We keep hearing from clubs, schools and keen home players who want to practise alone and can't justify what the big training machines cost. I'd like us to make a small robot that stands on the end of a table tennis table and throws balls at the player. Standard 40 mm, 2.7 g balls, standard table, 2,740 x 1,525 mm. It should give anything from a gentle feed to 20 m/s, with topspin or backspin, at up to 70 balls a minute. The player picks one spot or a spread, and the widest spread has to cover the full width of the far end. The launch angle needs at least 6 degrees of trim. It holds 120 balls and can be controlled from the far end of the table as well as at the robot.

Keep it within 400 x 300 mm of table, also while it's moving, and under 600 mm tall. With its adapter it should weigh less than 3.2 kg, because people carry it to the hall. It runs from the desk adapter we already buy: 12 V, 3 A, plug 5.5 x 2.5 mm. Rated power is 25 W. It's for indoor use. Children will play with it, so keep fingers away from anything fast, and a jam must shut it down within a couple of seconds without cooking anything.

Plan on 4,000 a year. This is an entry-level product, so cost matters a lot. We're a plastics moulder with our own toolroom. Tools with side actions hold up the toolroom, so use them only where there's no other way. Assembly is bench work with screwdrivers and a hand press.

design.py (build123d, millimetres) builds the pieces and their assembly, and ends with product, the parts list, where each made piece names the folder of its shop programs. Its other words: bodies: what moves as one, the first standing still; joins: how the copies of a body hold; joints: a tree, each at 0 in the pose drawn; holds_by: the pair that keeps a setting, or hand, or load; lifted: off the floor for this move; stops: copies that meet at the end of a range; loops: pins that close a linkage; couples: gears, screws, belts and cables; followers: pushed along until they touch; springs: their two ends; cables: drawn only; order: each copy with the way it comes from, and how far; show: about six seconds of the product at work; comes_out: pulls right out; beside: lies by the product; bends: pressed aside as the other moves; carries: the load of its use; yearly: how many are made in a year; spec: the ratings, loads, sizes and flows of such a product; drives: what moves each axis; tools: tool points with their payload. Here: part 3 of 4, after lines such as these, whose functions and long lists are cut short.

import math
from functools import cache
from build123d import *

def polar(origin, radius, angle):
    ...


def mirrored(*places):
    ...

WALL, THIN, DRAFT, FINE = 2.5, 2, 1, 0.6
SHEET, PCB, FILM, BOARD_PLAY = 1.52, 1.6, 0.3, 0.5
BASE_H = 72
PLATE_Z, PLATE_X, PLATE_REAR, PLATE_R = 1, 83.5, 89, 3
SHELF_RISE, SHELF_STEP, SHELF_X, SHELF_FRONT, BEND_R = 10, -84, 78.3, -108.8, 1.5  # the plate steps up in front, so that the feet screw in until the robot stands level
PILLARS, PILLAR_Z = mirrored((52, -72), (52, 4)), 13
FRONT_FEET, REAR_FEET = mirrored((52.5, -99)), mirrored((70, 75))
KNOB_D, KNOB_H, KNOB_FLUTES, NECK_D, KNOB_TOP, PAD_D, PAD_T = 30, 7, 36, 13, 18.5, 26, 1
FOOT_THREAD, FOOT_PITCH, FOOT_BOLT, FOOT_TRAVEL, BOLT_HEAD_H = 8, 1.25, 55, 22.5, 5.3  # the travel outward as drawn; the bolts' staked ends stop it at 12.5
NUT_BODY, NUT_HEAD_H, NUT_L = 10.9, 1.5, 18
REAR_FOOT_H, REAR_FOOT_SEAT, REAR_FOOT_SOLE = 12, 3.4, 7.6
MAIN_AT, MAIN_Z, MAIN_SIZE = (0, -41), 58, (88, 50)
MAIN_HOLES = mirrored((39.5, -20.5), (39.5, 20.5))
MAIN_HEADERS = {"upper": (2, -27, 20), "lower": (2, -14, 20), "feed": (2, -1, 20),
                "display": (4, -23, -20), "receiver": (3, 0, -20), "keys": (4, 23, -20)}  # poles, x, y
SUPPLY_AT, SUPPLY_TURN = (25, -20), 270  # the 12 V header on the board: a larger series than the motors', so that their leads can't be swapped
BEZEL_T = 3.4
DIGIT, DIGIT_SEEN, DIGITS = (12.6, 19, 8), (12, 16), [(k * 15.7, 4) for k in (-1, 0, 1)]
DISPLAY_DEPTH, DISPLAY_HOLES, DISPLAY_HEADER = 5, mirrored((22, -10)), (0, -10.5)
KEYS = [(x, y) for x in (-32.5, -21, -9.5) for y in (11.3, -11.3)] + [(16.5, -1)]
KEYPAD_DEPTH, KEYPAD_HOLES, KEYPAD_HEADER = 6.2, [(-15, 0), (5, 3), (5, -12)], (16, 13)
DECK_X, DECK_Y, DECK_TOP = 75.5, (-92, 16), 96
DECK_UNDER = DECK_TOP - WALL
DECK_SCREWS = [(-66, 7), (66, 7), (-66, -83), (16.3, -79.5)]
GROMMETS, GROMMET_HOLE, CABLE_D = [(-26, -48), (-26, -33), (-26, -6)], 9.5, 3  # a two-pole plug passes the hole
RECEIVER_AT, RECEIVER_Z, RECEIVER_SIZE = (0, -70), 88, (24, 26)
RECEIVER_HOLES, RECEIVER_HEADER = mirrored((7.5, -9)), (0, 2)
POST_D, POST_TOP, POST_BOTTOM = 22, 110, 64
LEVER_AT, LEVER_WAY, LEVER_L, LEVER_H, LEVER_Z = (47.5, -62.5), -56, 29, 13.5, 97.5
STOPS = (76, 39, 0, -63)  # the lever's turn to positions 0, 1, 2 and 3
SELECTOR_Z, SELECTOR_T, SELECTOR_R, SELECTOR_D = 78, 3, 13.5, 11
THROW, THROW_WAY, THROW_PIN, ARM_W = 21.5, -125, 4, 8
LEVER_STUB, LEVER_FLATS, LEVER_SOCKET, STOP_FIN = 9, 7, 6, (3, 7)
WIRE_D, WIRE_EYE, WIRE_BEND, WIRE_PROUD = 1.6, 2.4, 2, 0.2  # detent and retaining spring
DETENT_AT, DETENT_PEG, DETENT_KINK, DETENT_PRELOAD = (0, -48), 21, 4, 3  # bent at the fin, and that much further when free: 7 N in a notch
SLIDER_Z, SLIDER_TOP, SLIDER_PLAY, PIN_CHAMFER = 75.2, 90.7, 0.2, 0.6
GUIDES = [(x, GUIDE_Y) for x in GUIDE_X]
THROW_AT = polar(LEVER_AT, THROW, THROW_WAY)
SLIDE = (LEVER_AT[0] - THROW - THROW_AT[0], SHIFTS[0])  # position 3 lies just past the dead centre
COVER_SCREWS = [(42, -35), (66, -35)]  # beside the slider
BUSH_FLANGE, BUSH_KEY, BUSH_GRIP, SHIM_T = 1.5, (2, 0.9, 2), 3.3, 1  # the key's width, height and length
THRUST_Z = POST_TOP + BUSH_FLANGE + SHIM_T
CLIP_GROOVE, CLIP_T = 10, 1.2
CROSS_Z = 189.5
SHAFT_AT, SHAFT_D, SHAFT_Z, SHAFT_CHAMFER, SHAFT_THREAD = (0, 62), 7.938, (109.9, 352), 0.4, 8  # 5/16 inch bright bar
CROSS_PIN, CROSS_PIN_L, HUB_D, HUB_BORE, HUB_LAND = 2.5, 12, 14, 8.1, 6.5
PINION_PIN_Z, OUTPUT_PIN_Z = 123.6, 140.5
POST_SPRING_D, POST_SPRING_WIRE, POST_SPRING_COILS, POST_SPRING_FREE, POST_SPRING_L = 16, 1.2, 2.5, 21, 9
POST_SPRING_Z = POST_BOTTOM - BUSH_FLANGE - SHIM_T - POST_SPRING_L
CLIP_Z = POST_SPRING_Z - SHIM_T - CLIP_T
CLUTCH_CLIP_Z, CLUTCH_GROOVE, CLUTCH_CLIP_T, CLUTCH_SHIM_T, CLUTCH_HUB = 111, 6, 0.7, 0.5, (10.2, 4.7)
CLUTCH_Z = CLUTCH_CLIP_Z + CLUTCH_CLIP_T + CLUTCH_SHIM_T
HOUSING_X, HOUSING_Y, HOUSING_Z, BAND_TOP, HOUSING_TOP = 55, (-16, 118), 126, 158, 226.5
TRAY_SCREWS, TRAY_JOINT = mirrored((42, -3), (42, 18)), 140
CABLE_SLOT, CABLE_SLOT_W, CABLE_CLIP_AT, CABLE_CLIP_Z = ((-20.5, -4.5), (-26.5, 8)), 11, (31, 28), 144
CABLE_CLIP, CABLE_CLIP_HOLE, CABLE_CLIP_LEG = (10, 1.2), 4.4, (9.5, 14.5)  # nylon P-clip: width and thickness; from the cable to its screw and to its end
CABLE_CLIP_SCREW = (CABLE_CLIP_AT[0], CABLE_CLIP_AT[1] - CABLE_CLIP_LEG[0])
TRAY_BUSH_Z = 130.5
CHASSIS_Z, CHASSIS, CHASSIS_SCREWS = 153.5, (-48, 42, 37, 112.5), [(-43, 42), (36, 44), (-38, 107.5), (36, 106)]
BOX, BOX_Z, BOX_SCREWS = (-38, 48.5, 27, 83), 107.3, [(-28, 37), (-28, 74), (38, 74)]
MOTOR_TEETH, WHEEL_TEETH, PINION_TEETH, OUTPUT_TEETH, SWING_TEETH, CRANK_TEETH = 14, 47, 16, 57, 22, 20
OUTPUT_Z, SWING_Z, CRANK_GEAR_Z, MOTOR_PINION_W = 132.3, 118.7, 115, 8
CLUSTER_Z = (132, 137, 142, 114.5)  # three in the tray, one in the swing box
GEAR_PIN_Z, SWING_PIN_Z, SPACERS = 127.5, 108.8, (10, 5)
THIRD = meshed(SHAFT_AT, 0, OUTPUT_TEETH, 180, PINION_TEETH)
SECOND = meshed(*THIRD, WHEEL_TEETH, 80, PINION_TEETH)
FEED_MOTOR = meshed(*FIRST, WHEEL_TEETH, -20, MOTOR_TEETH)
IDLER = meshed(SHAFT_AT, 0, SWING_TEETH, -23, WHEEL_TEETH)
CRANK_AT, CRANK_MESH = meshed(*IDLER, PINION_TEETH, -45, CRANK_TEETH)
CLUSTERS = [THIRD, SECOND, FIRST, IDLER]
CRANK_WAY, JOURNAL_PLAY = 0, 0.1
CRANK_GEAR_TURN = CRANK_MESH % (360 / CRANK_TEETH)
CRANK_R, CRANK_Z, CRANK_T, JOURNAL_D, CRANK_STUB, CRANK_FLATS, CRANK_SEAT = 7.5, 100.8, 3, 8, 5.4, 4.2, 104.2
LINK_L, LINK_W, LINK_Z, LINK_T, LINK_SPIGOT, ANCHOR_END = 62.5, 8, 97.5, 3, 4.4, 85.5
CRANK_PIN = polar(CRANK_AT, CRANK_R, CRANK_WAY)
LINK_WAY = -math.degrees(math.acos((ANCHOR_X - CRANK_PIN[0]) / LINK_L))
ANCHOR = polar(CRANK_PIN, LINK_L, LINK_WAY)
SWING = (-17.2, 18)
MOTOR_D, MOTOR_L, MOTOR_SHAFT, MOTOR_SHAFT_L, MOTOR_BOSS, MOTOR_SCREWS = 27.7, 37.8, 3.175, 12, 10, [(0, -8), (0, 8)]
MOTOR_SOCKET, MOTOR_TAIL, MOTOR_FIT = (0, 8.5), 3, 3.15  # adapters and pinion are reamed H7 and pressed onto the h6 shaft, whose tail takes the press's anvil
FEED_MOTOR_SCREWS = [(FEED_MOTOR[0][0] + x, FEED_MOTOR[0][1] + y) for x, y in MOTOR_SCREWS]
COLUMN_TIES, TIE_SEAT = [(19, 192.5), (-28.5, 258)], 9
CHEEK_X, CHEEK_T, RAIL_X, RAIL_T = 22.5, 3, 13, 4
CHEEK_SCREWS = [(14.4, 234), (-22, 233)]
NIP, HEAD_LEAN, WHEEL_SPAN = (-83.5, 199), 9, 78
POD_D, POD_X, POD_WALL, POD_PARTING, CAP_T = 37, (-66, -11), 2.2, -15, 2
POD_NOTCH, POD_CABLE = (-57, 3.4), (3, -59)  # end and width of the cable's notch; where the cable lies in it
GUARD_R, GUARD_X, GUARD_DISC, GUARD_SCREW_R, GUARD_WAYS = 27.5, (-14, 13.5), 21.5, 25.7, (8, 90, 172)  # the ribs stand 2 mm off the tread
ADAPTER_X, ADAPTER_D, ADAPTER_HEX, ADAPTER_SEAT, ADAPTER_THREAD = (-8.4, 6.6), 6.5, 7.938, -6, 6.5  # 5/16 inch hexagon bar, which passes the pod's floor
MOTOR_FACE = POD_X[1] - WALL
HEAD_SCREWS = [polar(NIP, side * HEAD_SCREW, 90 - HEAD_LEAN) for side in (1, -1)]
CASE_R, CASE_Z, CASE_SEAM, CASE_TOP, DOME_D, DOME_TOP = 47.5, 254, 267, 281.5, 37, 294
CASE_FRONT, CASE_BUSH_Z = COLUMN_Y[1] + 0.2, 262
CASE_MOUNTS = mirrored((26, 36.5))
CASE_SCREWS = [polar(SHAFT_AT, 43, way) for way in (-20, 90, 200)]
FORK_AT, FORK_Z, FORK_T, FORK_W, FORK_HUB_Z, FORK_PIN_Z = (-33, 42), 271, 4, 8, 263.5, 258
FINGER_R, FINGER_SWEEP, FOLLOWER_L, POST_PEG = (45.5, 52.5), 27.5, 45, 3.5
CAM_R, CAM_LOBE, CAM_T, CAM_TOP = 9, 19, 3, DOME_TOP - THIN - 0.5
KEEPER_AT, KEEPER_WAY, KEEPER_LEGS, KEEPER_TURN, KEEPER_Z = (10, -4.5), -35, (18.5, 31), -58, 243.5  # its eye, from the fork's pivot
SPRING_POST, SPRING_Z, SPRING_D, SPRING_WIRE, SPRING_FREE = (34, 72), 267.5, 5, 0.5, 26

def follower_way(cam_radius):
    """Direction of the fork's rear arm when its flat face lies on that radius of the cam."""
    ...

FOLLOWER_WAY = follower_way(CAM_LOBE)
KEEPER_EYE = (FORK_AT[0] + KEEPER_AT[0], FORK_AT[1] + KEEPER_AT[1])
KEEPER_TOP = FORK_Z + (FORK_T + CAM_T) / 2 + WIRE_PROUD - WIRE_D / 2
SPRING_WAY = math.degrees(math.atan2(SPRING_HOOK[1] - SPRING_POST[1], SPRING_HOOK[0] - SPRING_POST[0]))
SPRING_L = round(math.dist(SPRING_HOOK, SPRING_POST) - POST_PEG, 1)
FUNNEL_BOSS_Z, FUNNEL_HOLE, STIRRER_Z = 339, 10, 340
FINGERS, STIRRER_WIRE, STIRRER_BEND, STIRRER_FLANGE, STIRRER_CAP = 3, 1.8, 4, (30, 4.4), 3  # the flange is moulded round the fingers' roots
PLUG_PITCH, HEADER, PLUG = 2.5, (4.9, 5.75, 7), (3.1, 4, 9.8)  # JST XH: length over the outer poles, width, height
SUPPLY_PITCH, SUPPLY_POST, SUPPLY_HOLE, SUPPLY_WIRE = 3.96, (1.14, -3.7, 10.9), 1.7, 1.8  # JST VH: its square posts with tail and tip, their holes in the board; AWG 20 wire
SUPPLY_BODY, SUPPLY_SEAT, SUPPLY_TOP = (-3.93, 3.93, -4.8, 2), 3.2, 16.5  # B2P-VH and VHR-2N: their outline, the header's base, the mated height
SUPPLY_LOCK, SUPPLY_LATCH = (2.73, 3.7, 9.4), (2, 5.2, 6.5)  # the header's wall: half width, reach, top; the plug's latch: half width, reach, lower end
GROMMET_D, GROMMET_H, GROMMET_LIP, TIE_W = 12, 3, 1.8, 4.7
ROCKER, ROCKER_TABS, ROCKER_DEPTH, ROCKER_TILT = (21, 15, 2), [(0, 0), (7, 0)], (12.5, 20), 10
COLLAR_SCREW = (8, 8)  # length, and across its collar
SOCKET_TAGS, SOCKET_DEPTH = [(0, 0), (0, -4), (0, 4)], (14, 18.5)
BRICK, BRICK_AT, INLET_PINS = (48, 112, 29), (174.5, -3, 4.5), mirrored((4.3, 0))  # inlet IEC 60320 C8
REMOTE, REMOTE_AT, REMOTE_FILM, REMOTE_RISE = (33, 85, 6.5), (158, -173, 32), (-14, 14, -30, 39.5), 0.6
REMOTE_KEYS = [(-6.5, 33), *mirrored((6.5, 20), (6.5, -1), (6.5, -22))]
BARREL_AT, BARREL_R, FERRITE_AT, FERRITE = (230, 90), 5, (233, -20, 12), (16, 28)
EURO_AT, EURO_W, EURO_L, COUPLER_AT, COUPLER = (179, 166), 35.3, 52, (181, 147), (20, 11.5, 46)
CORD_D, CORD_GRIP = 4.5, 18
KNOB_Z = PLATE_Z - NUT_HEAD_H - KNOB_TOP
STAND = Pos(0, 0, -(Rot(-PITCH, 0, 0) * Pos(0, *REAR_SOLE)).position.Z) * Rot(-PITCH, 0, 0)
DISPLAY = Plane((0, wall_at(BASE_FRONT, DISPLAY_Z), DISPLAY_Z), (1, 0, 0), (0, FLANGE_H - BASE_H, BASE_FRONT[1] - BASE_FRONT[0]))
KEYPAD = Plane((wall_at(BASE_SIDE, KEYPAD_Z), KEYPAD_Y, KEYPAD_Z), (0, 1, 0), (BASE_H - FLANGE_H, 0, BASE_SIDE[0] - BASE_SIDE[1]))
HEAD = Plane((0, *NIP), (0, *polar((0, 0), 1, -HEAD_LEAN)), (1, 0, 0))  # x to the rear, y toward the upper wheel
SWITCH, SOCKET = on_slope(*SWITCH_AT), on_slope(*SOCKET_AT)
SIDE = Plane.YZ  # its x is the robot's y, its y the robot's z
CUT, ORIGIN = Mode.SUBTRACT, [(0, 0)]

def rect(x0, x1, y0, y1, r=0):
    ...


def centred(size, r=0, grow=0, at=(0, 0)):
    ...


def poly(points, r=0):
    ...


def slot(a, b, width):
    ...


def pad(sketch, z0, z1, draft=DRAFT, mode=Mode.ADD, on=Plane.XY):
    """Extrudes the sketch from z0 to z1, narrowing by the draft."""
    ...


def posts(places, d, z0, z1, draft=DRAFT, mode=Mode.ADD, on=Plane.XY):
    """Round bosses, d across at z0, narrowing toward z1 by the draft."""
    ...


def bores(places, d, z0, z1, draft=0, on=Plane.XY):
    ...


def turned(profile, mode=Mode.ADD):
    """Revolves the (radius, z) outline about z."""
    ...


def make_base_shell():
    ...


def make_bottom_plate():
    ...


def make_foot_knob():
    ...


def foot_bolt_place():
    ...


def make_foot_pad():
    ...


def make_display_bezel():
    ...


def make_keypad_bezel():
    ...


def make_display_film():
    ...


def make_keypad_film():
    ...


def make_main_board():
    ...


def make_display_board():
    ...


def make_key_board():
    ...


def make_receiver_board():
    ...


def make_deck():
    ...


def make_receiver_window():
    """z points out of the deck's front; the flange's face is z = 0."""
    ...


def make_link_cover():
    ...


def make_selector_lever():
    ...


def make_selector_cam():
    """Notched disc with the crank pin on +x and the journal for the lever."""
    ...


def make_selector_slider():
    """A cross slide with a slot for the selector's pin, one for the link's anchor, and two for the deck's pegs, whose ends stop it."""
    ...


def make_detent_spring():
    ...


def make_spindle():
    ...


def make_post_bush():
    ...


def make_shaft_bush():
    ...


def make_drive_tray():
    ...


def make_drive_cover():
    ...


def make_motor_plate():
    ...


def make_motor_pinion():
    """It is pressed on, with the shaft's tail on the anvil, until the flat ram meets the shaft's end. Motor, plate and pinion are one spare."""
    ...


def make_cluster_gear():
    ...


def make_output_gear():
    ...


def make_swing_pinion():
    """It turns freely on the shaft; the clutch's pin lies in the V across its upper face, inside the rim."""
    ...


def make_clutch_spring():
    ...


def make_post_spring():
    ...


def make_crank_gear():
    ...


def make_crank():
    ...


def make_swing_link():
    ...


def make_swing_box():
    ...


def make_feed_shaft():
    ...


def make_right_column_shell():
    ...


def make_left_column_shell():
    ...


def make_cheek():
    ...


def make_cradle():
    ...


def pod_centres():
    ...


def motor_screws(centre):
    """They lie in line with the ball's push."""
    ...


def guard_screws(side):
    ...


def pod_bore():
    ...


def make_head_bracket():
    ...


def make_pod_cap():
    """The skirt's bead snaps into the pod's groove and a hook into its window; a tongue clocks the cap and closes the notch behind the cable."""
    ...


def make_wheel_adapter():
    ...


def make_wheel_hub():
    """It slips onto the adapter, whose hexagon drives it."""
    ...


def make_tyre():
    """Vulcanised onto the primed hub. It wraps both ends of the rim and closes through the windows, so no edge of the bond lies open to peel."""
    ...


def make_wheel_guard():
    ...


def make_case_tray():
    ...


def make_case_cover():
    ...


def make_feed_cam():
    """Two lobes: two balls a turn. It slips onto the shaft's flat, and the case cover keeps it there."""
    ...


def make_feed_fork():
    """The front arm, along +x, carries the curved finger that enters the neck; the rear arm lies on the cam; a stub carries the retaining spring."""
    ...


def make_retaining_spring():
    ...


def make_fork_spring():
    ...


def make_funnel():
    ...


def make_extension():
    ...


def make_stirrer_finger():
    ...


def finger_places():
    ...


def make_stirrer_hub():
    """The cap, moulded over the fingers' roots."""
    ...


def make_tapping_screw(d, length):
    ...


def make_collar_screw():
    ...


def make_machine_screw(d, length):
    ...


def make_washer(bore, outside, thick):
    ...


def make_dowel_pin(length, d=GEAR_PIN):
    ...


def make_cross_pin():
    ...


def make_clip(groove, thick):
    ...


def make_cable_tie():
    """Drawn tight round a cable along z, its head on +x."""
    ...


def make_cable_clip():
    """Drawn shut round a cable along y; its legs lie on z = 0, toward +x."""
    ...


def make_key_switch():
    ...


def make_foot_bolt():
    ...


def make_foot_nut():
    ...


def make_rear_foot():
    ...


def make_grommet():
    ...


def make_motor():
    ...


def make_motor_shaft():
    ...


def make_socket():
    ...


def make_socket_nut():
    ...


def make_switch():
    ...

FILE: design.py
def make_rocker():
    r, crest = 8.3, 1.3 + 8.3 * math.tan(math.radians(ROCKER_TILT))
    with BuildSketch() as side:
        Circle(r)
        add(poly([(0, 1.3), (r, crest), (r, -2), (-r, -2), (-r, crest)]), mode=Mode.INTERSECT)
    with BuildPart() as rocker:
        pad(side.sketch, -5.5, 5.5, 0, on=Plane.XZ)
        posts(ORIGIN, 1.2, -6.05, 6.05, 0, on=Plane.XZ)
    return rocker.part


def pole_row(poles, size, grow=0):
    return centred(((poles - 1) * PLUG_PITCH + size[0], size[1]), 0, grow)


def make_header(poles):
    with BuildPart() as header:
        pad(pole_row(poles, HEADER), 0, HEADER[2], 0)
        pad(pole_row(poles, PLUG), HEADER[2], THIN, 0, CUT)
        pad(rect(-0.75, 0.75, 0, HEADER[1]), HEADER[2], THIN, 0, CUT)  # keyway
    return header.part


def make_plug(poles):
    with BuildPart() as plug:
        pad(pole_row(poles, PLUG), THIN, PLUG[2], 0)
        pad(pole_row(poles, PLUG, 0.7), PLUG[2] - 1, PLUG[2], 0)
        pad(rect(-0.6, 0.6, 0, PLUG[1] / 2 + 0.7), THIN + 0.5, PLUG[2], 0)  # key
    return plug.part


def supply_posts():
    side = SUPPLY_POST[0]
    return Sketch([centred((side, side), at=at) for at in mirrored((SUPPLY_PITCH / 2, 0))])


def make_supply_header():
    half, reach, top = SUPPLY_LOCK
    with BuildPart() as header:
        pad(rect(*SUPPLY_BODY), 0, SUPPLY_SEAT, 0)
        pad(rect(-half, half, SUPPLY_BODY[3], reach), 0, top, 0)  # its wall keys the plug
        pad(supply_posts(), *SUPPLY_POST[1:], 0)
    return header.part


def make_supply_plug():
    half, reach, low = SUPPLY_LATCH
    with BuildPart() as plug:
        pad(rect(*SUPPLY_BODY), SUPPLY_SEAT, SUPPLY_TOP, 0)
        pad(rect(-half, half, SUPPLY_BODY[3], reach), low, SUPPLY_TOP - THIN, 0)  # the latch, without its barb
        pad(rect(-half, half, SUPPLY_BODY[3], SUPPLY_LOCK[1]), low, SUPPLY_LOCK[2] + 0.5, 0, CUT)
        pad(supply_posts(), SUPPLY_SEAT, SUPPLY_POST[2] + 0.5, 0, CUT)
    return plug.part


def segments():
    """Seven bars and the point of a 14.2 mm digit."""
    slant = lambda x, y: (x - 0.4 + y * math.tan(math.radians(8)), y)
    bars = [slot(slant(-2.2, y), slant(2.2, y), 1.3) for y in (-6.45, 0, 6.45)]
    bars += [slot(slant(x, side * 1.2), slant(x, side * 5.3), 1.3) for x in (-3.4, 3.4) for side in (-1, 1)]
    return [*bars, centred((1.5, 1.5), 0.7, at=(4.8, -6.4))]


def make_digit():
    with BuildPart() as digit:
        pad(centred(DIGIT), 0, DIGIT[2], 0)
        for bar in segments():
            pad(bar, DIGIT[2], DIGIT[2] - 1, 0, CUT)
    return digit.part


def make_digit_segments():
    with BuildPart() as lit:
        for bar in segments():
            pad(bar, DIGIT[2], DIGIT[2] - 1, 0)
    return lit.part


def figure_eight(d):
    with BuildSketch() as outline:
        with Locations(*INLET_PINS):
            Circle(d / 2)
        Rectangle(5, d - 4)
    return outline.sketch


def inlet():
    return Plane((0, -BRICK[1] / 2, BRICK[2] / 2), (1, 0, 0), (0, -1, 0))


def make_power_adapter():
    _, long, high = BRICK
    with BuildPart() as brick:
        for end in (0, high):
            pad(centred(BRICK, 2.5), high / 2, end, 2)
        fillet(brick.edges().group_by(Axis.Z)[0] + brick.edges().group_by(Axis.Z)[-1], 1.2)
        pad(centred(BRICK, 2.8, 0.3), high / 2 - 0.8, high / 2 + 0.8, 0)  # seam
        pad(centred((31, 24)), 1, -0.8, 0, CUT, inlet())
        pad(centred((24, 17), 1), -0.8, 0, 0, on=inlet())
        pad(figure_eight(9), 0, -16, 0, CUT, inlet())
        posts(ORIGIN, 9, 1 - long, -long - 14, 7, on=inlet())  # bend relief
    return brick.part


def make_inlet_pins():
    with BuildPart() as pins:
        posts(INLET_PINS, 2.36, -16, -1.5, 0, on=inlet())
    return pins.part


def make_ferrite():
    with BuildPart() as ferrite:
        Cylinder(FERRITE[0] / 2, FERRITE[1] - 6)
        fillet(ferrite.edges().filter_by(GeomType.CIRCLE), 2)
        Cylinder(4, FERRITE[1])
    return ferrite.part


def make_barrel_grip():
    with BuildPart() as grip:
        turned([(0, 0), (BARREL_R - 0.8, 0), (BARREL_R, -1), (BARREL_R, -20), (3.8, -22), (2.6, -33), (0, -33)])
        for k in range(4):
            turned([(2.4, -23.5 - 2.4 * k), (5, -23.5 - 2.4 * k), (5, -24.5 - 2.4 * k), (2.4, -24.5 - 2.4 * k)], CUT)
    return grip.part


def make_euro_plug():
    """CEE 7/16; the pins point to -z."""
    section = lambda wide, flat, high: poly([(-wide / 2 - 0.4, 0), *mirrored((flat / 2, -high / 2)), (wide / 2 + 0.4, 0), *mirrored((-flat / 2, high / 2))], 2)
    with BuildPart() as plug:
        pad(section(EURO_W, 26.1, 13.7), 0, 19, 0)
        loft([Plane.XY.offset(19) * section(EURO_W, 26.1, 13.7), Plane.XY.offset(34) * section(17, 11, 10)])
        pad(centred((7.8, 5.6), 2.5), 34, EURO_L, 0)
        for k in range(4):
            pad(centred((9.8, 7.6), 2.8, -0.15 * k), 35.4 + 4.5 * k, 37.6 + 4.5 * k, 0)
        bores(ORIGIN, CORD_D, EURO_L, EURO_L - CORD_GRIP)  # moulded round the cord
        posts(mirrored((9.3, 0)), 4, 0, -19, 0)
        fillet(plug.edges().group_by(Axis.Z)[0], 1.4)
    return plug.part


def make_mains_coupler():
    """IEC 60320 C7; its nose points to -z."""
    with BuildPart() as coupler:
        pad(centred(COUPLER, 4), 0, 20, 0)
        pad(centred((12, 9), 3), 20, COUPLER[2] - 16, 8)
        bores(ORIGIN, CORD_D, COUPLER[2] - 16, COUPLER[2] - 16 - CORD_GRIP)  # moulded round the cord
        pad(figure_eight(8.2), 0, -16, 0)
        bores(INLET_PINS, 2.9, -16, -4)
    return coupler.part


def make_remote():
    with BuildPart() as remote:
        pad(centred(REMOTE, 3), 0, REMOTE[2], 0)
        fillet(remote.edges().filter_by(Plane.XY), 1)
        pad(rect(*REMOTE_FILM, 1.5), REMOTE[2], REMOTE[2] - FILM, 0, CUT)
        for x in (7, 10):  # catch of the cell's drawer
            pad(centred((1, 6), at=(x, -REMOTE[1] / 2)), 0, REMOTE[2] - THIN, 0, CUT)
    return remote.part


def make_remote_keys():
    with BuildPart() as keys:
        pad(rect(*REMOTE_FILM, 1.5), REMOTE[2], REMOTE[2] - FILM, 0)
        posts(REMOTE_KEYS, 8, REMOTE[2], REMOTE[2] + REMOTE_RISE, 55)
    return keys.part


# Placing

FLIP, TOWARD_X = Rot(180, 0, 0), Rot(0, 90, 0)
MOTOR_PLATE_TOP, SHELF_Z = CHASSIS_Z + SHEET, PLATE_Z + SHELF_RISE
MAIN = Plane((*MAIN_AT, MAIN_Z), (1, 0, 0), (0, 0, -1))  # these two boards hang with their parts down
RECEIVER = Plane((*RECEIVER_AT, RECEIVER_Z), (1, 0, 0), (0, 0, -1))
SUPPLY = Plane(MAIN.location * Pos(*SUPPLY_AT, PCB) * Rot(0, 0, SUPPLY_TURN))
EYE = Plane((0, DECK_Y[0] + WALL + 0.4, BASE_H), (1, 0, 0), (0, -1, 0))
TIE_DEPTH = WALL + GROMMET_LIP + TIE_W / 2  # a cable tie lies behind each grommet
SPRING = Plane((*polar(SPRING_POST, POST_PEG / 2, SPRING_WAY), SPRING_Z), (0, 0, 1), (*polar((0, 0), 1, SPRING_WAY), 0))
END_CAP = Pos(*MOTOR_SOCKET, -MOTOR_L) * FLIP
HEADERS = {**{name: (poles, MAIN.location * Pos(x, -y, PCB)) for name, (poles, x, y) in MAIN_HEADERS.items()},
           "display board": (4, DISPLAY.location * Pos(*DISPLAY_HEADER, -DISPLAY_DEPTH - PCB) * FLIP),
           "key board": (4, KEYPAD.location * Pos(*KEYPAD_HEADER, -KEYPAD_DEPTH - PCB) * FLIP),
           "receiver board": (3, RECEIVER.location * Pos(*RECEIVER_HEADER, PCB)),
           **{f"{name} motor": (2, HEAD.location * Pos(*centre, MOTOR_FACE) * END_CAP) for name, centre in zip(("upper", "lower"), pod_centres())},
           "feed motor": (2, Pos(*FEED_MOTOR[0], MOTOR_PLATE_TOP) * FLIP * END_CAP)}


def spot(at=(0, 0), z=0, turn=0, on=Plane.XY):
    return STAND * on.location * Pos(*at, z) * Rot(0, 0, turn)


def spots(places, z, tilt=Rot(), on=Plane.XY):
    return [spot(at, z, on=on) * tilt for at in places]


def headers(poles):
    return [STAND * place for count, place in HEADERS.values() if count == poles]


def pod_ties():
    return [spot((POD_CABLE[0], y - pod_bore() / 2 + TIE_W / 2 + 0.9), POD_CABLE[1], on=HEAD) * Rot(90, 0, 180) for _, y in pod_centres()]


def lying(at, z=0):
    return Pos(at[0], at[1], z) * Rot(0, 0, at[2] if len(at) > 2 else 0)


if __name__ == "__main__":
    short_screw, long_screw, tie_screw = (make_tapping_screw(2.9, length) for length in (9.5, 13, 16))
    small_screw, guard_screw = make_tapping_screw(2.2, 6.5), make_tapping_screw(2.2, 9.5)
    motor, motor_shaft, grommet, shim, bush = make_motor(), make_motor_shaft(), make_grommet(), make_washer(12.06, 18, SHIM_T), make_post_bush()
    tie, small_washer = make_cable_tie(), make_washer(2.7, 6, 0.5)
    pods, seats = pod_centres(), [at for centre in pod_centres() for at in motor_screws(centre)]
    assembly = Compound(children=[
        spot() * make_base_shell(),  # Base shell-1
        spot(z=PLATE_Z) * make_bottom_plate(),  # Bottom plate-1
        *[place * short_screw for place in spots(PILLARS, PLATE_Z, FLIP)],  # Plate screw
        *[place * make_foot_nut() for place in spots(FRONT_FEET, SHELF_Z, FLIP)],  # Foot nut
        *[place * make_foot_knob() for place in spots(FRONT_FEET, KNOB_Z)],  # Foot knob
        *[place * make_foot_bolt() for place in spots(FRONT_FEET, KNOB_Z, foot_bolt_place())],  # Foot bolt
        *[place * make_foot_pad() for place in spots(FRONT_FEET, KNOB_Z - PAD_T)],  # Foot pad
        *[place * make_rear_foot() for place in spots(REAR_FEET, PLATE_Z)],  # Rear foot
        *[place * make_washer(4.3, 10.6, 1) for place in spots(REAR_FEET, PLATE_Z - REAR_FOOT_SEAT)],  # Rear foot washer
        *[place * make_tapping_screw(3.5, 16) for place in spots(REAR_FEET, PLATE_Z - REAR_FOOT_SEAT, FLIP)],  # Rear foot screw
        spot(on=SOCKET) * make_socket(),  # DC socket-1
        spot(z=-WALL, on=SOCKET) * make_socket_nut(),  # Socket nut-1
        spot(on=SWITCH) * make_switch(),  # Power switch-1
        spot(z=ROCKER[2] / 2, on=SWITCH) * Rot(0, -ROCKER_TILT, 0) * make_rocker(),  # Switch rocker-1
        spot(on=MAIN) * make_main_board(),  # Main board-1
        *[place * short_screw for place in spots(MAIN_HOLES, PCB, on=MAIN)],  # Main board screw
        spot(on=SUPPLY) * make_supply_header(),  # Supply header-1
        spot(on=SUPPLY) * make_supply_plug(),  # Supply plug-1
        *[place * make_header(2) for place in headers(2)],  # Two-pole header
        *[place * make_plug(2) for place in headers(2)],  # Two-pole plug
        *[place * make_header(3) for place in headers(3)],  # Three-pole header
        *[place * make_plug(3) for place in headers(3)],  # Three-pole plug
        *[place * make_header(4) for place in headers(4)],  # Four-pole header
        *[place * make_plug(4) for place in headers(4)],  # Four-pole plug
        spot(on=DISPLAY) * make_display_bezel(),  # Display bezel-1
        spot(z=BEZEL_T - FILM, on=DISPLAY) * make_display_film(),  # Display film-1
        spot(z=-DISPLAY_DEPTH - PCB, on=DISPLAY) * make_display_board(),  # Display board-1
        *[place * make_digit() for place in spots(DIGITS, -DISPLAY_DEPTH, on=DISPLAY)],  # Digit
        *[place * make_digit_segments() for place in spots(DIGITS, -DISPLAY_DEPTH, on=DISPLAY)],  # Digit segments
        *[place * small_screw for place in spots(DISPLAY_HOLES, -DISPLAY_DEPTH - PCB, FLIP, DISPLAY)],  # Display board screw
        spot(on=KEYPAD) * make_keypad_bezel(),  # Keypad bezel-1
        spot(z=BEZEL_T - FILM, on=KEYPAD) * make_keypad_film(),  # Keypad film-1
        spot(z=-KEYPAD_DEPTH - PCB, on=KEYPAD) * make_key_board(),  # Key board-1
        *[place * small_screw for place in spots(KEYPAD_HOLES, -KEYPAD_DEPTH - PCB, FLIP, KEYPAD)],  # Key board screw
        *[place * make_key_switch() for place in spots(KEYS, -KEYPAD_DEPTH, on=KEYPAD)],  # Key switch

        spot() * make_deck(),  # Deck-1
        *[place * short_screw for place in spots(DECK_SCREWS, BASE_H - WALL, FLIP)],  # Deck screw
        *[place * grommet for place in spots(GROMMETS, DECK_TOP)],  # Grommet
        *[place * tie for place in [*spots(GROMMETS, DECK_TOP - TIE_DEPTH, Rot(0, 0, 180)), *pod_ties()]],  # Cable tie
        *[place * bush for place in (spot(z=POST_TOP), spot(z=POST_BOTTOM) * FLIP)],  # Post bush
        spot(on=EYE) * make_receiver_window(),  # Receiver window-1
        spot(on=RECEIVER) * make_receiver_board(),  # Receiver board-1
        *[place * small_screw for place in spots(RECEIVER_HOLES, PCB, on=RECEIVER)],  # Receiver screw
        spot() * make_link_cover(),  # Link cover-1
        *[place * short_screw for place in spots(COVER_SCREWS, DECK_UNDER, FLIP)],  # Link cover screw
        spot(LEVER_AT, LEVER_Z, LEVER_WAY) * make_selector_lever(),  # Selector lever-1
        spot(LEVER_AT, SELECTOR_Z, THROW_WAY) * make_selector_cam(),  # Selector cam-1
        spot(LEVER_AT, LEVER_Z + LEVER_SOCKET + THIN) * long_screw,  # Lever screw-1
        spot() * make_selector_slider(),  # Selector slider-1
        *[place * make_collar_screw() for place in spots(GUIDES, SLIDER_Z - SLIDER_PLAY, FLIP)],  # Slider screw
        spot(DETENT_AT, SELECTOR_Z + SELECTOR_T / 2) * FLIP * make_detent_spring(),  # Detent spring-1
        spot(DETENT_AT, SELECTOR_Z + (SELECTOR_T - WIRE_D) / 2) * FLIP * short_screw,  # Detent screw-1

        spot() * make_spindle(),  # Spindle-1
        *[spot(z=z) * shim for z in (THRUST_Z - SHIM_T, POST_SPRING_Z + POST_SPRING_L, POST_SPRING_Z - SHIM_T)],  # Thrust washer
        spot(z=POST_SPRING_Z) * make_post_spring(),  # Post spring-1
        spot(z=CLIP_Z) * make_clip(CLIP_GROOVE, CLIP_T),  # Spindle clip-1
        spot() * make_drive_tray(),  # Drive tray-1
        spot(CABLE_CLIP_AT, CABLE_CLIP_Z, -90) * make_cable_clip(),  # Cable clip-1
        spot(CABLE_CLIP_SCREW, CABLE_CLIP_Z + 2 * CABLE_CLIP[1]) * make_tapping_screw(3.5, 13),  # Cable clip screw-1
        spot() * make_drive_cover(),  # Drive cover-1
        *[place * long_screw for place in spots(TRAY_SCREWS, TRAY_JOINT - WALL, FLIP)],  # Drive cover screw
        *[place * make_shaft_bush() for place in (spot(SHAFT_AT, TRAY_BUSH_Z), spot(SHAFT_AT, CASE_BUSH_Z))],  # Shaft bush
        spot(z=CHASSIS_Z) * make_motor_plate(),  # Motor plate-1
        *[place * short_screw for place in spots(CHASSIS_SCREWS, MOTOR_PLATE_TOP)],  # Motor plate screw
        spot(FEED_MOTOR[0], MOTOR_PLATE_TOP) * FLIP * motor,  # Feed motor-1
        spot(FEED_MOTOR[0], MOTOR_PLATE_TOP) * FLIP * motor_shaft,  # Feed motor shaft-1
        *[place * make_machine_screw(2.5, 4) for place in spots(FEED_MOTOR_SCREWS, CHASSIS_Z, FLIP)],  # Feed motor screw
        spot(FEED_MOTOR[0], MOTOR_PLATE_TOP - MOTOR_SHAFT_L, FEED_MOTOR[1]) * make_motor_pinion(),  # Motor pinion-1
        *[spot(at, z, turn) * make_cluster_gear() for (at, turn), z in zip(CLUSTERS, CLUSTER_Z)],  # Cluster gear
        *[place * make_dowel_pin(28) for place in spots([at for at, _ in CLUSTERS[:3]], GEAR_PIN_Z)],  # Gear pin
        spot(THIRD[0], CHASSIS_Z - SPACERS[0]) * make_washer(3.2, 6, SPACERS[0]),  # Long spacer-1
        spot(SECOND[0], CHASSIS_Z - SPACERS[1]) * make_washer(3.2, 6, SPACERS[1]),  # Short spacer-1
        *[place * make_dowel_pin(20) for place in (spot(IDLER[0], SWING_PIN_Z), spot(FORK_AT, FORK_PIN_Z))],  # Pivot pin
        spot(SHAFT_AT) * make_feed_shaft(),  # Feed shaft-1
        spot(SHAFT_AT, OUTPUT_PIN_Z) * TOWARD_X * make_cross_pin(),  # Cross pin-1
        spot(SHAFT_AT, PINION_PIN_Z) * TOWARD_X * Pos(0, 0, -CROSS_PIN_L / 2) * make_dowel_pin(CROSS_PIN_L, CROSS_PIN),  # Clutch pin-1
        spot(SHAFT_AT, OUTPUT_Z) * make_output_gear(),  # Output gear-1
        spot(SHAFT_AT, SWING_Z) * make_swing_pinion(),  # Swing pinion-1
        spot(SHAFT_AT, CLUTCH_Z) * make_clutch_spring(),  # Clutch spring-1
        spot(SHAFT_AT, CLUTCH_Z - CLUTCH_SHIM_T) * make_washer(8.05, 14, CLUTCH_SHIM_T),  # Clutch washer-1
        spot(SHAFT_AT, CLUTCH_CLIP_Z) * make_clip(CLUTCH_GROOVE, CLUTCH_CLIP_T),  # Clutch clip-1
        spot() * make_swing_box(),  # Swing box-1
        *[place * short_screw for place in spots(BOX_SCREWS, HOUSING_Z - WALL, FLIP)],  # Swing box screw
        spot(CRANK_AT, CRANK_GEAR_Z, CRANK_GEAR_TURN) * make_crank_gear(),  # Crank gear-1
        spot(CRANK_AT, CRANK_Z, CRANK_WAY) * make_crank(),  # Crank-1
        spot(CRANK_AT, CRANK_Z + THIN) * FLIP * guard_screw,  # Crank screw-1
        spot(CRANK_PIN, LINK_Z, LINK_WAY) * make_swing_link(),  # Swing link-1
        spot(CRANK_PIN, CRANK_Z + CRANK_T + 0.2) * small_washer,  # Link washer-1
        spot(CRANK_PIN, CRANK_Z + CRANK_T + 0.7) * small_screw,  # Link screw-1

        spot() * make_left_column_shell(),  # Left column shell-1
        spot() * make_right_column_shell(),  # Right column shell-1
        *[place * tie_screw for place in spots(COLUMN_TIES, -TIE_SEAT, FLIP, SIDE)],  # Column screw
        spot((0, CROSS_Z), -TIE_SEAT, on=SIDE) * FLIP * make_tapping_screw(2.9, 25),  # Spindle screw-1
        spot() * make_cradle(),  # Cradle-1
        *[place * short_screw for place in spots(CHEEK_SCREWS, -CHEEK_X, on=SIDE)],  # Cradle screw
        spot() * make_cheek(),  # Cheek-1
        *[place * short_screw for place in spots(CHEEK_SCREWS, CHEEK_X, FLIP, SIDE)],  # Cheek screw

        spot(on=HEAD) * make_head_bracket(),  # Head bracket-1
        *[place * short_screw for place in spots(HEAD_SCREWS, -CHEEK_X, on=SIDE)],  # Head screw
        *[place * motor for place in spots(pods, MOTOR_FACE, on=HEAD)],  # Wheel motor
        *[place * motor_shaft for place in spots(pods, MOTOR_FACE, on=HEAD)],  # Wheel motor shaft
        *[place * make_machine_screw(2.5, 5) for place in spots(seats, POD_X[1], on=HEAD)],  # Wheel motor screw
        *[place * make_pod_cap() for place in spots(pods, POD_X[0], on=HEAD)],  # Pod cap
        *[place * make_wheel_adapter() for place in spots(pods, 0, on=HEAD)],  # Wheel adapter
        *[place * make_wheel_hub() for place in spots(pods, 0, on=HEAD)],  # Wheel hub
        *[place * make_tyre() for place in spots(pods, 0, on=HEAD)],  # Tyre
        *[place * make_washer(3.2, 9, 0.8) for place in spots(pods, ADAPTER_X[1] + 0.2, on=HEAD)],  # Wheel washer
        *[place * make_machine_screw(3, 6) for place in spots(pods, ADAPTER_X[1] + 1, on=HEAD)],  # Wheel screw
        *[spot(at, 0, turn, HEAD) * make_wheel_guard() for at, turn in zip(pods, (0, 180))],  # Wheel guard
        *[place * guard_screw for place in spots(guard_screws(1) + guard_screws(-1), GUARD_X[0] - WALL, FLIP, HEAD)],  # Guard screw

        spot() * make_case_tray(),  # Case tray-1
        *[place * short_screw for place in spots(CASE_MOUNTS, CASE_Z - 3, FLIP)],  # Case tray screw
        spot() * make_case_cover(),  # Case cover-1
        *[place * guard_screw for place in spots(CASE_SCREWS, CASE_SEAM + THIN)],  # Case cover screw
        spot(SHAFT_AT, FORK_Z) * make_feed_cam(),  # Feed cam-1

        spot(FORK_AT, FORK_Z) * make_feed_fork(),  # Feed fork-1
        spot(KEEPER_EYE, KEEPER_TOP, KEEPER_WAY) * make_retaining_spring(),  # Retaining spring-1
        spot(KEEPER_EYE, KEEPER_TOP + WIRE_D / 2) * small_washer,  # Fork washer-1
        spot(KEEPER_EYE, KEEPER_TOP + WIRE_D / 2 + 0.5) * small_screw,  # Fork screw-1
        spot(on=SPRING) * make_fork_spring(),  # Fork spring-1
        spot() * make_funnel(),  # Funnel-1
        spot() * make_extension(),  # Extension-1
        spot(SHAFT_AT, STIRRER_Z) * make_stirrer_hub(),  # Stirrer hub-1
        *[spot(SHAFT_AT, STIRRER_Z) * place * make_stirrer_finger() for place in finger_places()],  # Stirrer finger
        spot(SHAFT_AT, SHAFT_Z[1] + STIRRER_CAP) * make_washer(3.2, 7, 0.5),  # Stirrer washer-1
        spot(SHAFT_AT, SHAFT_Z[1] + STIRRER_CAP + 0.5) * make_machine_screw(3, 10),  # Stirrer screw-1

        lying(BRICK_AT) * make_power_adapter(),  # Power adapter-1
        lying(BRICK_AT) * make_inlet_pins(),  # Inlet pins-1
        lying(FERRITE_AT, FERRITE[0] / 2) * Rot(90, 0, 0) * make_ferrite(),  # Ferrite-1
        lying(BARREL_AT, BARREL_R) * Rot(-90, 0, 0) * make_barrel_grip(),  # DC plug-1
        lying(BARREL_AT, BARREL_R) * Rot(-90, 0, 0) * make_washer(2.5, 5.5, 10),  # DC plug barrel-1
        lying(EURO_AT, EURO_W / 2) * TOWARD_X * make_euro_plug(),  # Mains plug-1
        lying(COUPLER_AT, COUPLER[1] / 2) * TOWARD_X * Rot(0, 0, 90) * make_mains_coupler(),  # Mains coupler-1
        lying(REMOTE_AT) * make_remote(),  # Remote control-1
        lying(REMOTE_AT) * make_remote_keys(),  # Remote keys-1
    ])


# Words for the product

def world(point, on=Plane.XY):
    return list((STAND * on.location * Pos(*point)).position)


def heading(way, on=Plane.XY):
    return list(Vector(world(way, on)) - Vector(world((0, 0, 0), on)))


def copies(name, count):
    return [f"{name}-{k + 1}" for k in range(count)]


def made(folder, material, finish, **more):
    return {"folder": folder, "material": material, "finish": finish, **more}


def bought(name, material, finish, grams, **more):
    return {"bought": name, "material": material, "finish": finish, "grams": grams, **more}


def thread(male, d, pitch, at, z0, z1):
    return {"male": male, "d": d, "pitch": pitch, "from": [*at, z0], "to": [*at, z1]}


def hinge(name, on, moves, at, z, plane=Plane.XY, **more):
    return {"name": name, "type": "hinge", "on": on, "moves": moves, "at": world((*at, z), plane), "axis": heading(UP, plane), **more}


def pin_in_slot(slotted, pinned, at, z, along):
    return {"between": [slotted, pinned], "type": "slot", "at": world((*at, z)), "axis": heading(UP), "along": heading(along)}


def mesh(follows, drive, ratio, *between):
    return {"follows": follows, "drive": drive, "ratio": -ratio, "between": list(between)}


def put(names, way=None, travel=0, on=Plane.XY, **more):
    names = [names] if isinstance(names, str) else names
    return {"put": names, **({"from": heading(way, on), "travel": travel} if way else {}), **more}


def group(name, *steps):
    return {"group": name, "steps": list(steps)}


def run(body, *points, on=Plane.XY):
    return [[body, world(point, on)] for point in points]


def plugged(name, pole=0):
    """A lead's last stretch, into the plug on that header; poles count from its middle."""
    return [["base", list((STAND * HEADERS[name][1] * Pos(pole * PLUG_PITCH, 0, z)).position)] for z in (PLUG[2] + 7, PLUG[2])]


def supplied(pole):
    """A supply wire's last stretch, into its plug on the main board."""
    return run("base", *((pole * SUPPLY_PITCH, 0, SUPPLY_TOP + z) for z in (7, 0)), on=SUPPLY)


def cable(d, colour, *runs):
    return {"d": d, "finish": f"{colour} rubber", "through": [point for stretch in runs for point in stretch]}


def loom(start, end, colours, spread, *points):
    """A wire for each pole from one header to another; on the way they lie side by side along `spread`."""
    poles = [k - (len(colours) - 1) / 2 for k in range(len(colours))]
    return [cable(1.2, colour, plugged(start, pole)[::-1], run("base", *(Vector(point) + Vector(spread) * (pole * 1.5) for point in points)), plugged(end, pole)) for pole, colour in zip(poles, colours)]


def on_table(*points):
    return [["base", list(point)] for point in points]


def pod_lead(centre):
    """From the fork of its two cores down through the notch of its pod."""
    x, z = POD_CABLE
    return run("turret", *((x, centre[1] - drop, z) for drop in (7, 14, 22)), on=HEAD)


def cores(name, fork):
    """A motor lead's two cores, from the plug on the motor to the end of the sheath."""
    place = STAND * HEADERS[name][1]
    return [cable(1.2, colour, [["turret", list((place * Pos(pole * PLUG_PITCH, y, PLUG[2] + z)).position)] for y, z in ((0, 0), (1.2, 2.6), (5, 3.6), (10, 1.5))], fork)
            for pole, colour in ((-0.5, "red"), (0.5, "black"))]


def through_deck(at, lane, header):
    """Down a grommet of the deck, through the base's top in that lane, and up into the main board's plug."""
    x, y = at
    hx = MAIN_HEADERS[header][1]
    below = [(x, y, 88), (lane, y + 9, 80), (lane, -14, 80), (lane, -4, 70)] if y < -20 else [(x, y, 87), (lane, y + 3, 78), (lane, 2, 66)]
    return run("base", (x, y, DECK_TOP + GROMMET_H + 2), (x, y, DECK_UNDER), *below, (lane, 0, 48), ((lane + hx) / 2, -7, 31)) + plugged(header)


UP, DOWN, RIGHT, LEFT, REAR = (0, 0, 1), (0, 0, -1), (1, 0, 0), (-1, 0, 0), (0, 1, 0)
BLACK, GREY, WHITE = "#1a1a1b plastic", "#807e77 plastic", "#ecebe6 plastic"
WHEEL_MOTOR = "brushed DC motor 385 with 3.175 mm shaft, 12 V 10 W, 12500 rpm, suppressed, end cap for a JST XH header"
FEED_MOTOR_NAME = "brushed DC motor 385 with 3.175 mm shaft, 12 V 4 W, 5000 rpm, suppressed, end cap for a JST XH header"
MOTOR_THREADS = [thread(False, 2.5, 0.45, at, 0, -3.5) for at in MOTOR_SCREWS]
FEED_LEAD = (FEED_MOTOR[0][0], FEED_MOTOR[0][1] - 23, MOTOR_PLATE_TOP + MOTOR_L + PLUG[2] - 1)
SCREWS = {"TAPPING 2.9x9.5": ("Plate", "Main board", "Deck", "Link cover", "Detent", "Motor plate", "Swing box", "Cradle", "Cheek", "Case tray"),
          "TAPPING 2.9x13": ("Lever", "Drive cover"), "TAPPING 2.9x16": ("Column",), "TAPPING 2.9x25": ("Spindle",), "TAPPING 3.5x13": ("Cable clip",), "TAPPING 3.5x16": ("Rear foot",),
          "TAPPING 2.2x6.5": ("Display board", "Key board", "Receiver", "Link", "Fork"), "TAPPING 2.2x9.5": ("Crank", "Guard"),
          "ISO7045 M2.5x4": ("Feed motor",), "ISO7045 M2.5x5": ("Wheel motor",), "ISO7045 M3x6": ("Wheel",), "ISO7045 M3x10": ("Stirrer",)}
POLES = {"Two": 2, "Three": 3, "Four": 4}
MOTOR_HEADERS, MOTOR_PLUGS = (copies(f"Two-pole {part}", 6)[3:] for part in ("header", "plug"))  # upper, lower, feed

product = {
    "name": "Table tennis ball robot",
    "yearly": 4000,
    "pieces": {
        **{name: made(name.lower().replace(" ", "_"), "ABS", BLACK) for name in (
            "Base shell", "Foot knob", "Display bezel", "Keypad bezel", "Deck", "Link cover", "Selector slider", "Drive tray", "Drive cover", "Swing box",
            "Left column shell", "Right column shell", "Case tray", "Funnel")},
        **{name: made(name.lower().replace(" ", "_"), "ABS", GREY) for name in ("Selector lever", "Cradle", "Cheek", "Head bracket")},
        **{name: made(name.lower().replace(" ", "_"), "acetal (POM)", WHITE) for name in ("Selector cam", "Cluster gear", "Output gear", "Swing pinion", "Shaft bush")},
        **{name: made(name.lower().replace(" ", "_"), "acetal (POM)", BLACK) for name in ("Post bush", "Crank gear", "Feed fork", "Swing link", "Stirrer hub")},
        **{name: made(name.lower().replace(" ", "_"), "PA6", BLACK) for name in ("Crank", "Feed cam")},
        **{name: made(name.lower().replace(" ", "_"), "PC", "clear") for name in ("Wheel guard", "Case cover")},
        **{name: made(name.lower().replace(" ", "_"), "FR4", "green") for name in ("Main board", "Display board", "Key board", "Receiver board")},
        **{name: made(name.lower().replace(" ", "_"), "stainless spring steel 301", "stainless steel", flexible=True) for name in ("Detent spring", "Retaining spring", "Stirrer finger")},
        "Pod cap": made("pod_cap", "PP", GREY),
        "Extension": made("extension", "SAN", "clear"),
        "Receiver window": made("receiver_window", "PC", "#2e0909 plastic"),
        "Wheel hub": made("wheel_hub", "PA6-GF30", WHITE),  # it stands in the tyre's mould at 150 C
        "Tyre": made("tyre", "rubber NR", "#e6e4df rubber"),
        "Foot pad": made("foot_pad", "rubber", "black rubber"),
        "Display film": made("display_film", "PET", "#3b3f40 plastic"),
        "Keypad film": made("keypad_film", "PET", "#666765 plastic"),
        "Bottom plate": made("bottom_plate", "galvanised steel DX51D", "zinc steel"),
        "Motor plate": made("motor_plate", "galvanised steel DX51D", "zinc steel"),
        "Spindle": made("spindle", "stainless steel 303", "stainless steel"),
        "Feed shaft": made("feed_shaft", "stainless steel 303", "stainless steel", threads=[thread(False, 3, 0.5, (0, 0), SHAFT_Z[1], SHAFT_Z[1] - SHAFT_THREAD)]),
        "Motor pinion": made("motor_pinion", "brass C360", "brass"),
        "Wheel adapter": made("wheel_adapter", "brass C360", "brass", threads=[thread(False, 3, 0.5, (0, 0), ADAPTER_X[1], ADAPTER_X[1] - ADAPTER_THREAD)]),
        "Fork spring": made("fork_spring", "spring steel", "steel"),
        "Clutch spring": made("clutch_spring", "spring steel", "steel"),
        "Post spring": made("post_spring", "spring steel", "steel"),

        **{f"{name} screw": {"bought": size} for size, names in SCREWS.items() for name in names},
        "Head screw": {"bought": "TAPPING 2.9x9.5", "finish": "blackened steel"},
        "Case cover screw": {"bought": "TAPPING 2.2x9.5", "finish": "blackened steel"},
        "Slider screw": bought("pan washer-head tapping screw 2.2 x 8, collar 8", "zinc steel", "zinc steel", 0.6, threads=[thread(True, 2.2, -1, (0, 0), 0, -COLLAR_SCREW[0])]),
        "Foot bolt": {"bought": "ISO4017 M8x55"},
        "Clutch pin": {"bought": "ISO2338 2.5x12"},
        "Link washer": {"bought": "ISO7089 M2.5"},
        "Fork washer": {"bought": "ISO7089 M2.5"},
        "Stirrer washer": {"bought": "ISO7089 M3"},
        "Spindle clip": {"bought": "DIN6799 10"},
        "Clutch clip": {"bought": "DIN6799 6"},
        **{f"{word} pin": bought(f"steel pin 3 x {long}, knurled 4 mm at one end, for plastics", "steel", "steel", round(0.055 * long, 1)) for word, long in (("Gear", 28), ("Pivot", 20))},
        "Wheel washer": bought("large washer 3.2 x 9 x 0.8, steel, ISO 7093", "zinc steel", "zinc steel", 0.35),
        **{f"{word} spacer": bought(f"round spacer M3 x {long}, bore 3.2, outside 6, nylon", "nylon", WHITE, 0.023 * long) for word, long in zip(("Long", "Short"), SPACERS)},
        "Thrust washer": bought("shim ring 12 x 18 x 1, steel, DIN 988", "steel strip, cold rolled", "steel", 1.1),
        "Clutch washer": bought("shim ring 8 x 14 x 0.5, steel, DIN 988", "steel strip, cold rolled", "steel", 0.4),
        "Cable tie": bought("small nylon cable tie, 2.5 mm strap, drawn round a 3 mm cable", "nylon", "black plastic", 0.1),
        "Cable clip": bought("nylon P-clip 3 mm, 10 wide, M4, black", "pa6", "black plastic", 0.5, flexible=True),
        "Key switch": bought("tact switch 6 x 6 x 9.5, 1.6 N, 50 mA", "pa66", "black plastic", 0.3),
        "Cross pin": bought("slotted spring pin ISO 8752 2.5 x 12, heavy duty, 4.38 kN", "spring steel", "oiled spring steel", 0.27, flexible=True),
        "Foot nut": bought("blind rivet nut M8, flat head, sheet 0.5-3, steel", "zinc steel", "zinc steel", 6.7, threads=[thread(False, FOOT_THREAD, FOOT_PITCH, (0, 0), NUT_HEAD_H - NUT_L + 8, NUT_HEAD_H - NUT_L)]),
        "Rear foot": bought("rubber foot 20 x 12 with moulded-in washer", "rubber", "black rubber", 3.4),
        "Rear foot washer": bought("rubber foot 20 x 12 with moulded-in washer", "zinc steel", "zinc steel", 0.6),
        "Grommet": bought("domed rubber grommet for a 9.5 mm hole, 2.5 mm panel, with a 2.5 mm bore that grips a 3 mm cable", "rubber", "black rubber", 0.6, flexible=True),
        "Wheel motor": bought(WHEEL_MOTOR, "steel", "zinc steel", 75, threads=MOTOR_THREADS),
        "Wheel motor shaft": bought(WHEEL_MOTOR, "steel", "steel", 1),
        "Feed motor": bought(FEED_MOTOR_NAME, "steel", "zinc steel", 75, threads=MOTOR_THREADS),
        "Feed motor shaft": bought(FEED_MOTOR_NAME, "steel", "steel", 1),
        "DC socket": bought("panel DC socket 5.5 x 2.5 with M12 nut, 24 V 5 A", "pa6, glass-filled", "black plastic", 2.6, threads=[thread(True, 12, 1, (0, 0), -SOCKET_DEPTH[0], 0)]),
        "Socket nut": bought("panel DC socket 5.5 x 2.5 with M12 nut, 24 V 5 A", "brass, nickel-plated", "nickel", 2, threads=[thread(False, 12, 1, (0, 0), -4.3, 0)]),
        "Power switch": bought("snap-in rocker switch 21 x 15, one pole, 6 A", "pa66", "black plastic", 2.8),
        "Switch rocker": bought("snap-in rocker switch 21 x 15, one pole, 6 A", "pa66", "black plastic", 0.9),
        **{f"{word}-pole {part}": bought(f"JST XH connector, {poles} poles, 3 A", "pa66", WHITE, 0.1 * poles) for word, poles in POLES.items() for part in ("header", "plug")},
        **{f"Supply {part}": bought("JST VH connector, 2 poles, 3.96 mm pitch, 10 A", "pa66", WHITE, 0.6) for part in ("header", "plug")},
        "Digit": bought("seven-segment LED digit 14.2 mm, red, common anode, 20 mA", "epoxy", "black plastic", 2),
        "Digit segments": bought("seven-segment LED digit 14.2 mm, red, common anode, 20 mA", "epoxy", "#d8d4cc plastic", 0.1),
        "Power adapter": bought("desk power supply 100-240 V to 12 V 3 A, short-circuit proof, class II, C8 inlet", "PC", "black plastic", 185),
        "Inlet pins": bought("desk power supply 100-240 V to 12 V 3 A, short-circuit proof, class II, C8 inlet", "brass", "nickel", 1),
        "Ferrite": bought("moulded ferrite sleeve 16 x 28", "PVC", "black plastic", 14),
        "DC plug": bought("moulded DC plug 5.5 x 2.5 on its lead", "PVC", "black plastic", 4),
        "DC plug barrel": bought("moulded DC plug 5.5 x 2.5 on its lead", "brass", "nickel", 1.5),
        # plug and coupler are moulded onto the mains lead, and that is its strain relief
        "Mains plug": bought("European flat mains plug 2.5 A, 1.2 m cord 2 x 0.75 mm2", "PVC", "black plastic", 58),
        "Mains coupler": bought("moulded figure-eight coupler IEC 60320 C7, 2.5 A", "PVC", "black plastic", 9),
        "Remote control": bought("infrared card remote control, 7 keys, with its coin cell", "ABS", "black plastic", 14),
        "Remote keys": bought("infrared card remote control, 7 keys, with its coin cell", "PET", "#a7a6a2 plastic", 1),
    },
    "bodies": {
        "base": ["Base shell-1"],
        "turret": ["Spindle-1", "Spindle clip-1", *copies("Thrust washer", 3), "Post spring-1", *MOTOR_HEADERS, *MOTOR_PLUGS, "Drive tray-1", "Drive cover-1", *copies("Drive cover screw", 4), "Cable clip-1", "Cable clip screw-1", *copies("Shaft bush", 2),
                   "Motor plate-1", *copies("Motor plate screw", 4), "Feed motor-1", *copies("Feed motor screw", 2), *copies("Gear pin", 3), *copies("Pivot pin", 2), *copies("Cable tie", 5)[3:], "Long spacer-1", "Short spacer-1",
                   "Swing box-1", *copies("Swing box screw", 3), "Left column shell-1", "Right column shell-1", *copies("Column screw", 2), "Spindle screw-1",
                   "Cradle-1", *copies("Cradle screw", 2), "Cheek-1", *copies("Cheek screw", 2), "Head bracket-1", *copies("Head screw", 2),
                   *copies("Wheel motor", 2), *copies("Wheel motor screw", 4), *copies("Pod cap", 2), *copies("Wheel guard", 2), *copies("Guard screw", 6),
                   "Case tray-1", *copies("Case tray screw", 2), "Case cover-1", *copies("Case cover screw", 3), "Fork spring-1", "Funnel-1", "Extension-1"],
        # the swing pinion turns with the shaft until its clutch slips
        "feed shaft": ["Feed shaft-1", "Cross pin-1", "Clutch pin-1", "Output gear-1", "Swing pinion-1", "Clutch spring-1", "Clutch washer-1", "Clutch clip-1", "Feed cam-1",
                       "Stirrer hub-1", *copies("Stirrer finger", FINGERS), "Stirrer washer-1", "Stirrer screw-1"],
        **{name: [f"Cluster gear-{k + 1}"] for k, name in enumerate(("third gear", "second gear", "first gear", "idler"))},
        "feed rotor": ["Feed motor shaft-1", "Motor pinion-1"],
        "crank": ["Crank gear-1", "Crank-1", "Crank screw-1"],
        "link": ["Swing link-1", "Link washer-1", "Link screw-1"],
        "fork": ["Feed fork-1", "Retaining spring-1", "Fork washer-1", "Fork screw-1"],
        **{name: [f"{piece}-{k}" for piece in ("Wheel motor shaft", "Wheel adapter", "Wheel hub", "Tyre", "Wheel washer", "Wheel screw")] for k, name in ((1, "upper wheel"), (2, "lower wheel"))},
        "selector": ["Selector cam-1", "Selector lever-1", "Lever screw-1"],
        "slider": ["Selector slider-1"],
        **{name: [f"Foot {piece}-{k}" for piece in ("bolt", "knob", "pad")] for k, name in ((1, "left foot"), (2, "right foot"))},
        "rocker": ["Switch rocker-1"],
    },
    "joins": [
        *([f"{a}-{k}", f"{b}-{k}", how] for k in (1, 2) for a, b, how in (
            ("Foot knob", "Foot bolt", "overmould"), ("Foot pad", "Foot knob", "glue"),
            ("Wheel adapter", "Wheel motor shaft", "press"), ("Tyre", "Wheel hub", "overmould"))),
        *([name, "Bottom plate-1", "crimp"] for name in copies("Foot nut", 2)),
        ["Power switch-1", "Base shell-1", "snap"],
        *([f"{name} {part}-1", onto, "glue"] for name in ("Display", "Keypad") for part, onto in (("bezel", "Base shell-1"), ("film", f"{name} bezel-1"))),
        *([name, "Display board-1", "solder"] for name in (*copies("Digit", 3), "Four-pole header-3")),
        *([name, "Main board-1", "solder"] for name in ("Supply header-1", *copies("Two-pole header", 3), "Three-pole header-1", *copies("Four-pole header", 2))),
        *([name, "Key board-1", "solder"] for name in (*copies("Key switch", 7), "Four-pole header-4")), ["Three-pole header-2", "Receiver board-1", "solder"],
        *([name, "Deck-1", "snap"] for name in copies("Grommet", 3)),
        ["Drive tray-1", "Spindle-1", "overmould"], *(["Stirrer hub-1", name, "overmould"] for name in copies("Stirrer finger", FINGERS)),
        *([name, "Drive tray-1", "press"] for name in copies("Gear pin", 3)), ["Pivot pin-1", "Swing box-1", "press"], ["Pivot pin-2", "Case tray-1", "press"],
        ["Motor pinion-1", "Feed motor shaft-1", "press"],
        ["Cross pin-1", "Feed shaft-1", "press"],
        *([name, "Deck-1", "press"] for name in copies("Post bush", 2)),
        *([name, motor, "solder"] for name, motor in zip(MOTOR_HEADERS, (*copies("Wheel motor", 2), "Feed motor-1"))),
        *([name, "Head bracket-1", "snap"] for name in copies("Pod cap", 2)),
        ["Funnel-1", "Left column shell-1", "rests"], ["Funnel-1", "Right column shell-1", "rests"],
        ["Extension-1", "Funnel-1", "rests"],
    ],
    "joints": [
        hinge("swing", "base", "turret", (0, 0), THRUST_Z, range=list(SWING), holds_by=["Thrust washer-2", "Post bush-2"]),
        hinge("feed", "turret", "feed shaft", SHAFT_AT, OUTPUT_Z),
        *(hinge(name, "turret", name, at, z) for name, (at, _), z in zip(("third gear", "second gear", "first gear", "idler"), CLUSTERS, CLUSTER_Z)),
        hinge("feed rotor", "turret", "feed rotor", FEED_MOTOR[0], MOTOR_PLATE_TOP),
        hinge("crank", "turret", "crank", CRANK_AT, CRANK_GEAR_Z),
        hinge("link", "crank", "link", CRANK_PIN, CRANK_Z),
        hinge("fork", "turret", "fork", FORK_AT, FORK_Z, range=[follower_way(CAM_R) - FOLLOWER_WAY, 0]),
        *(hinge(name, "turret", name, at, MOTOR_FACE, HEAD) for name, at in zip(("upper wheel", "lower wheel"), pod_centres())),
        hinge("selector", "base", "selector", LEVER_AT, LEVER_Z, range=[STOPS[3], STOPS[0]], holds_by=["Detent spring-1", "Selector cam-1"]),
        {"name": "slider", "type": "slide", "on": "base", "moves": "slider", "at": world((*GUIDES[1], SLIDER_Z)), "axis": heading(RIGHT), "range": list(SLIDE)},
        *({"name": name, "type": "screw", "on": "base", "moves": name, "at": world((*at, SHELF_Z)), "axis": heading(UP), "pitch": FOOT_PITCH,
           "range": [-360 * FOOT_TRAVEL / FOOT_PITCH, 360 * SHELF_RISE / FOOT_PITCH], "lifted": True, "comes_out": True} for name, at in zip(("left foot", "right foot"), FRONT_FEET)),
        {"name": "rocker", "type": "hinge", "on": "base", "moves": "rocker", "at": world((0, 0, ROCKER[2] / 2), SWITCH), "axis": heading(REAR, SWITCH), "range": [0, 2 * ROCKER_TILT],
         "holds_by": ["Power switch-1", "Switch rocker-1"]},
    ],
    "stops": [{"joint": "selector", "at": STOPS[k], "between": ["Selector cam-1", "Deck-1"]} for k in (0, 3)],
    "loops": [
        pin_in_slot("slider", "selector", THROW_AT, SLIDER_Z, REAR),
        pin_in_slot("slider", "link", ANCHOR, ANCHOR_END, REAR),
        pin_in_slot("base", "link", ANCHOR, DECK_UNDER, RIGHT),
    ],
    "couples": [
        mesh("third gear", "feed", OUTPUT_TEETH / PINION_TEETH, "Cluster gear-1", "Output gear-1"),
        mesh("second gear", "third gear", WHEEL_TEETH / PINION_TEETH, "Cluster gear-2", "Cluster gear-1"),
        mesh("first gear", "second gear", WHEEL_TEETH / PINION_TEETH, "Cluster gear-3", "Cluster gear-2"),
        mesh("feed rotor", "first gear", WHEEL_TEETH / MOTOR_TEETH, "Motor pinion-1", "Cluster gear-3"),
        mesh("idler", "feed", SWING_TEETH / WHEEL_TEETH, "Cluster gear-4", "Swing pinion-1"),
        mesh("crank", "idler", PINION_TEETH / CRANK_TEETH, "Crank gear-1", "Cluster gear-4"),
    ],
    "followers": [{"joint": "fork", "between": ["Feed fork-1", "Feed cam-1"], "toward": -1}],
    "bends": [["Detent spring-1", "Selector cam-1"]],
    "springs": [{"copy": "Fork spring-1", "from": ["turret", world((0, 0, 0), SPRING)], "to": ["fork", world((0, 0, SPRING_L), SPRING)]}],
    "drives": [
        {"joint": "feed", "by": ["Feed motor-1", "Feed motor shaft-1"], "rated": 0.4, "peak": 0.8, "speed": 240},  # the peak is where the stall cut-out acts
        *({"joint": name, "by": [f"Wheel motor-{k}", f"Wheel motor shaft-{k}"], "rated": 0.006, "peak": 0.018, "speed": 74400} for k, name in ((1, "upper wheel"), (2, "lower wheel"))),
    ],
    "tools": [{"on": "Head bracket-1", "at": world((0, *NIP)), "payload_kg": 0.0027}],
    "carries": [{"on": ["Funnel-1"], "newtons": 3.2}],  # 120 balls
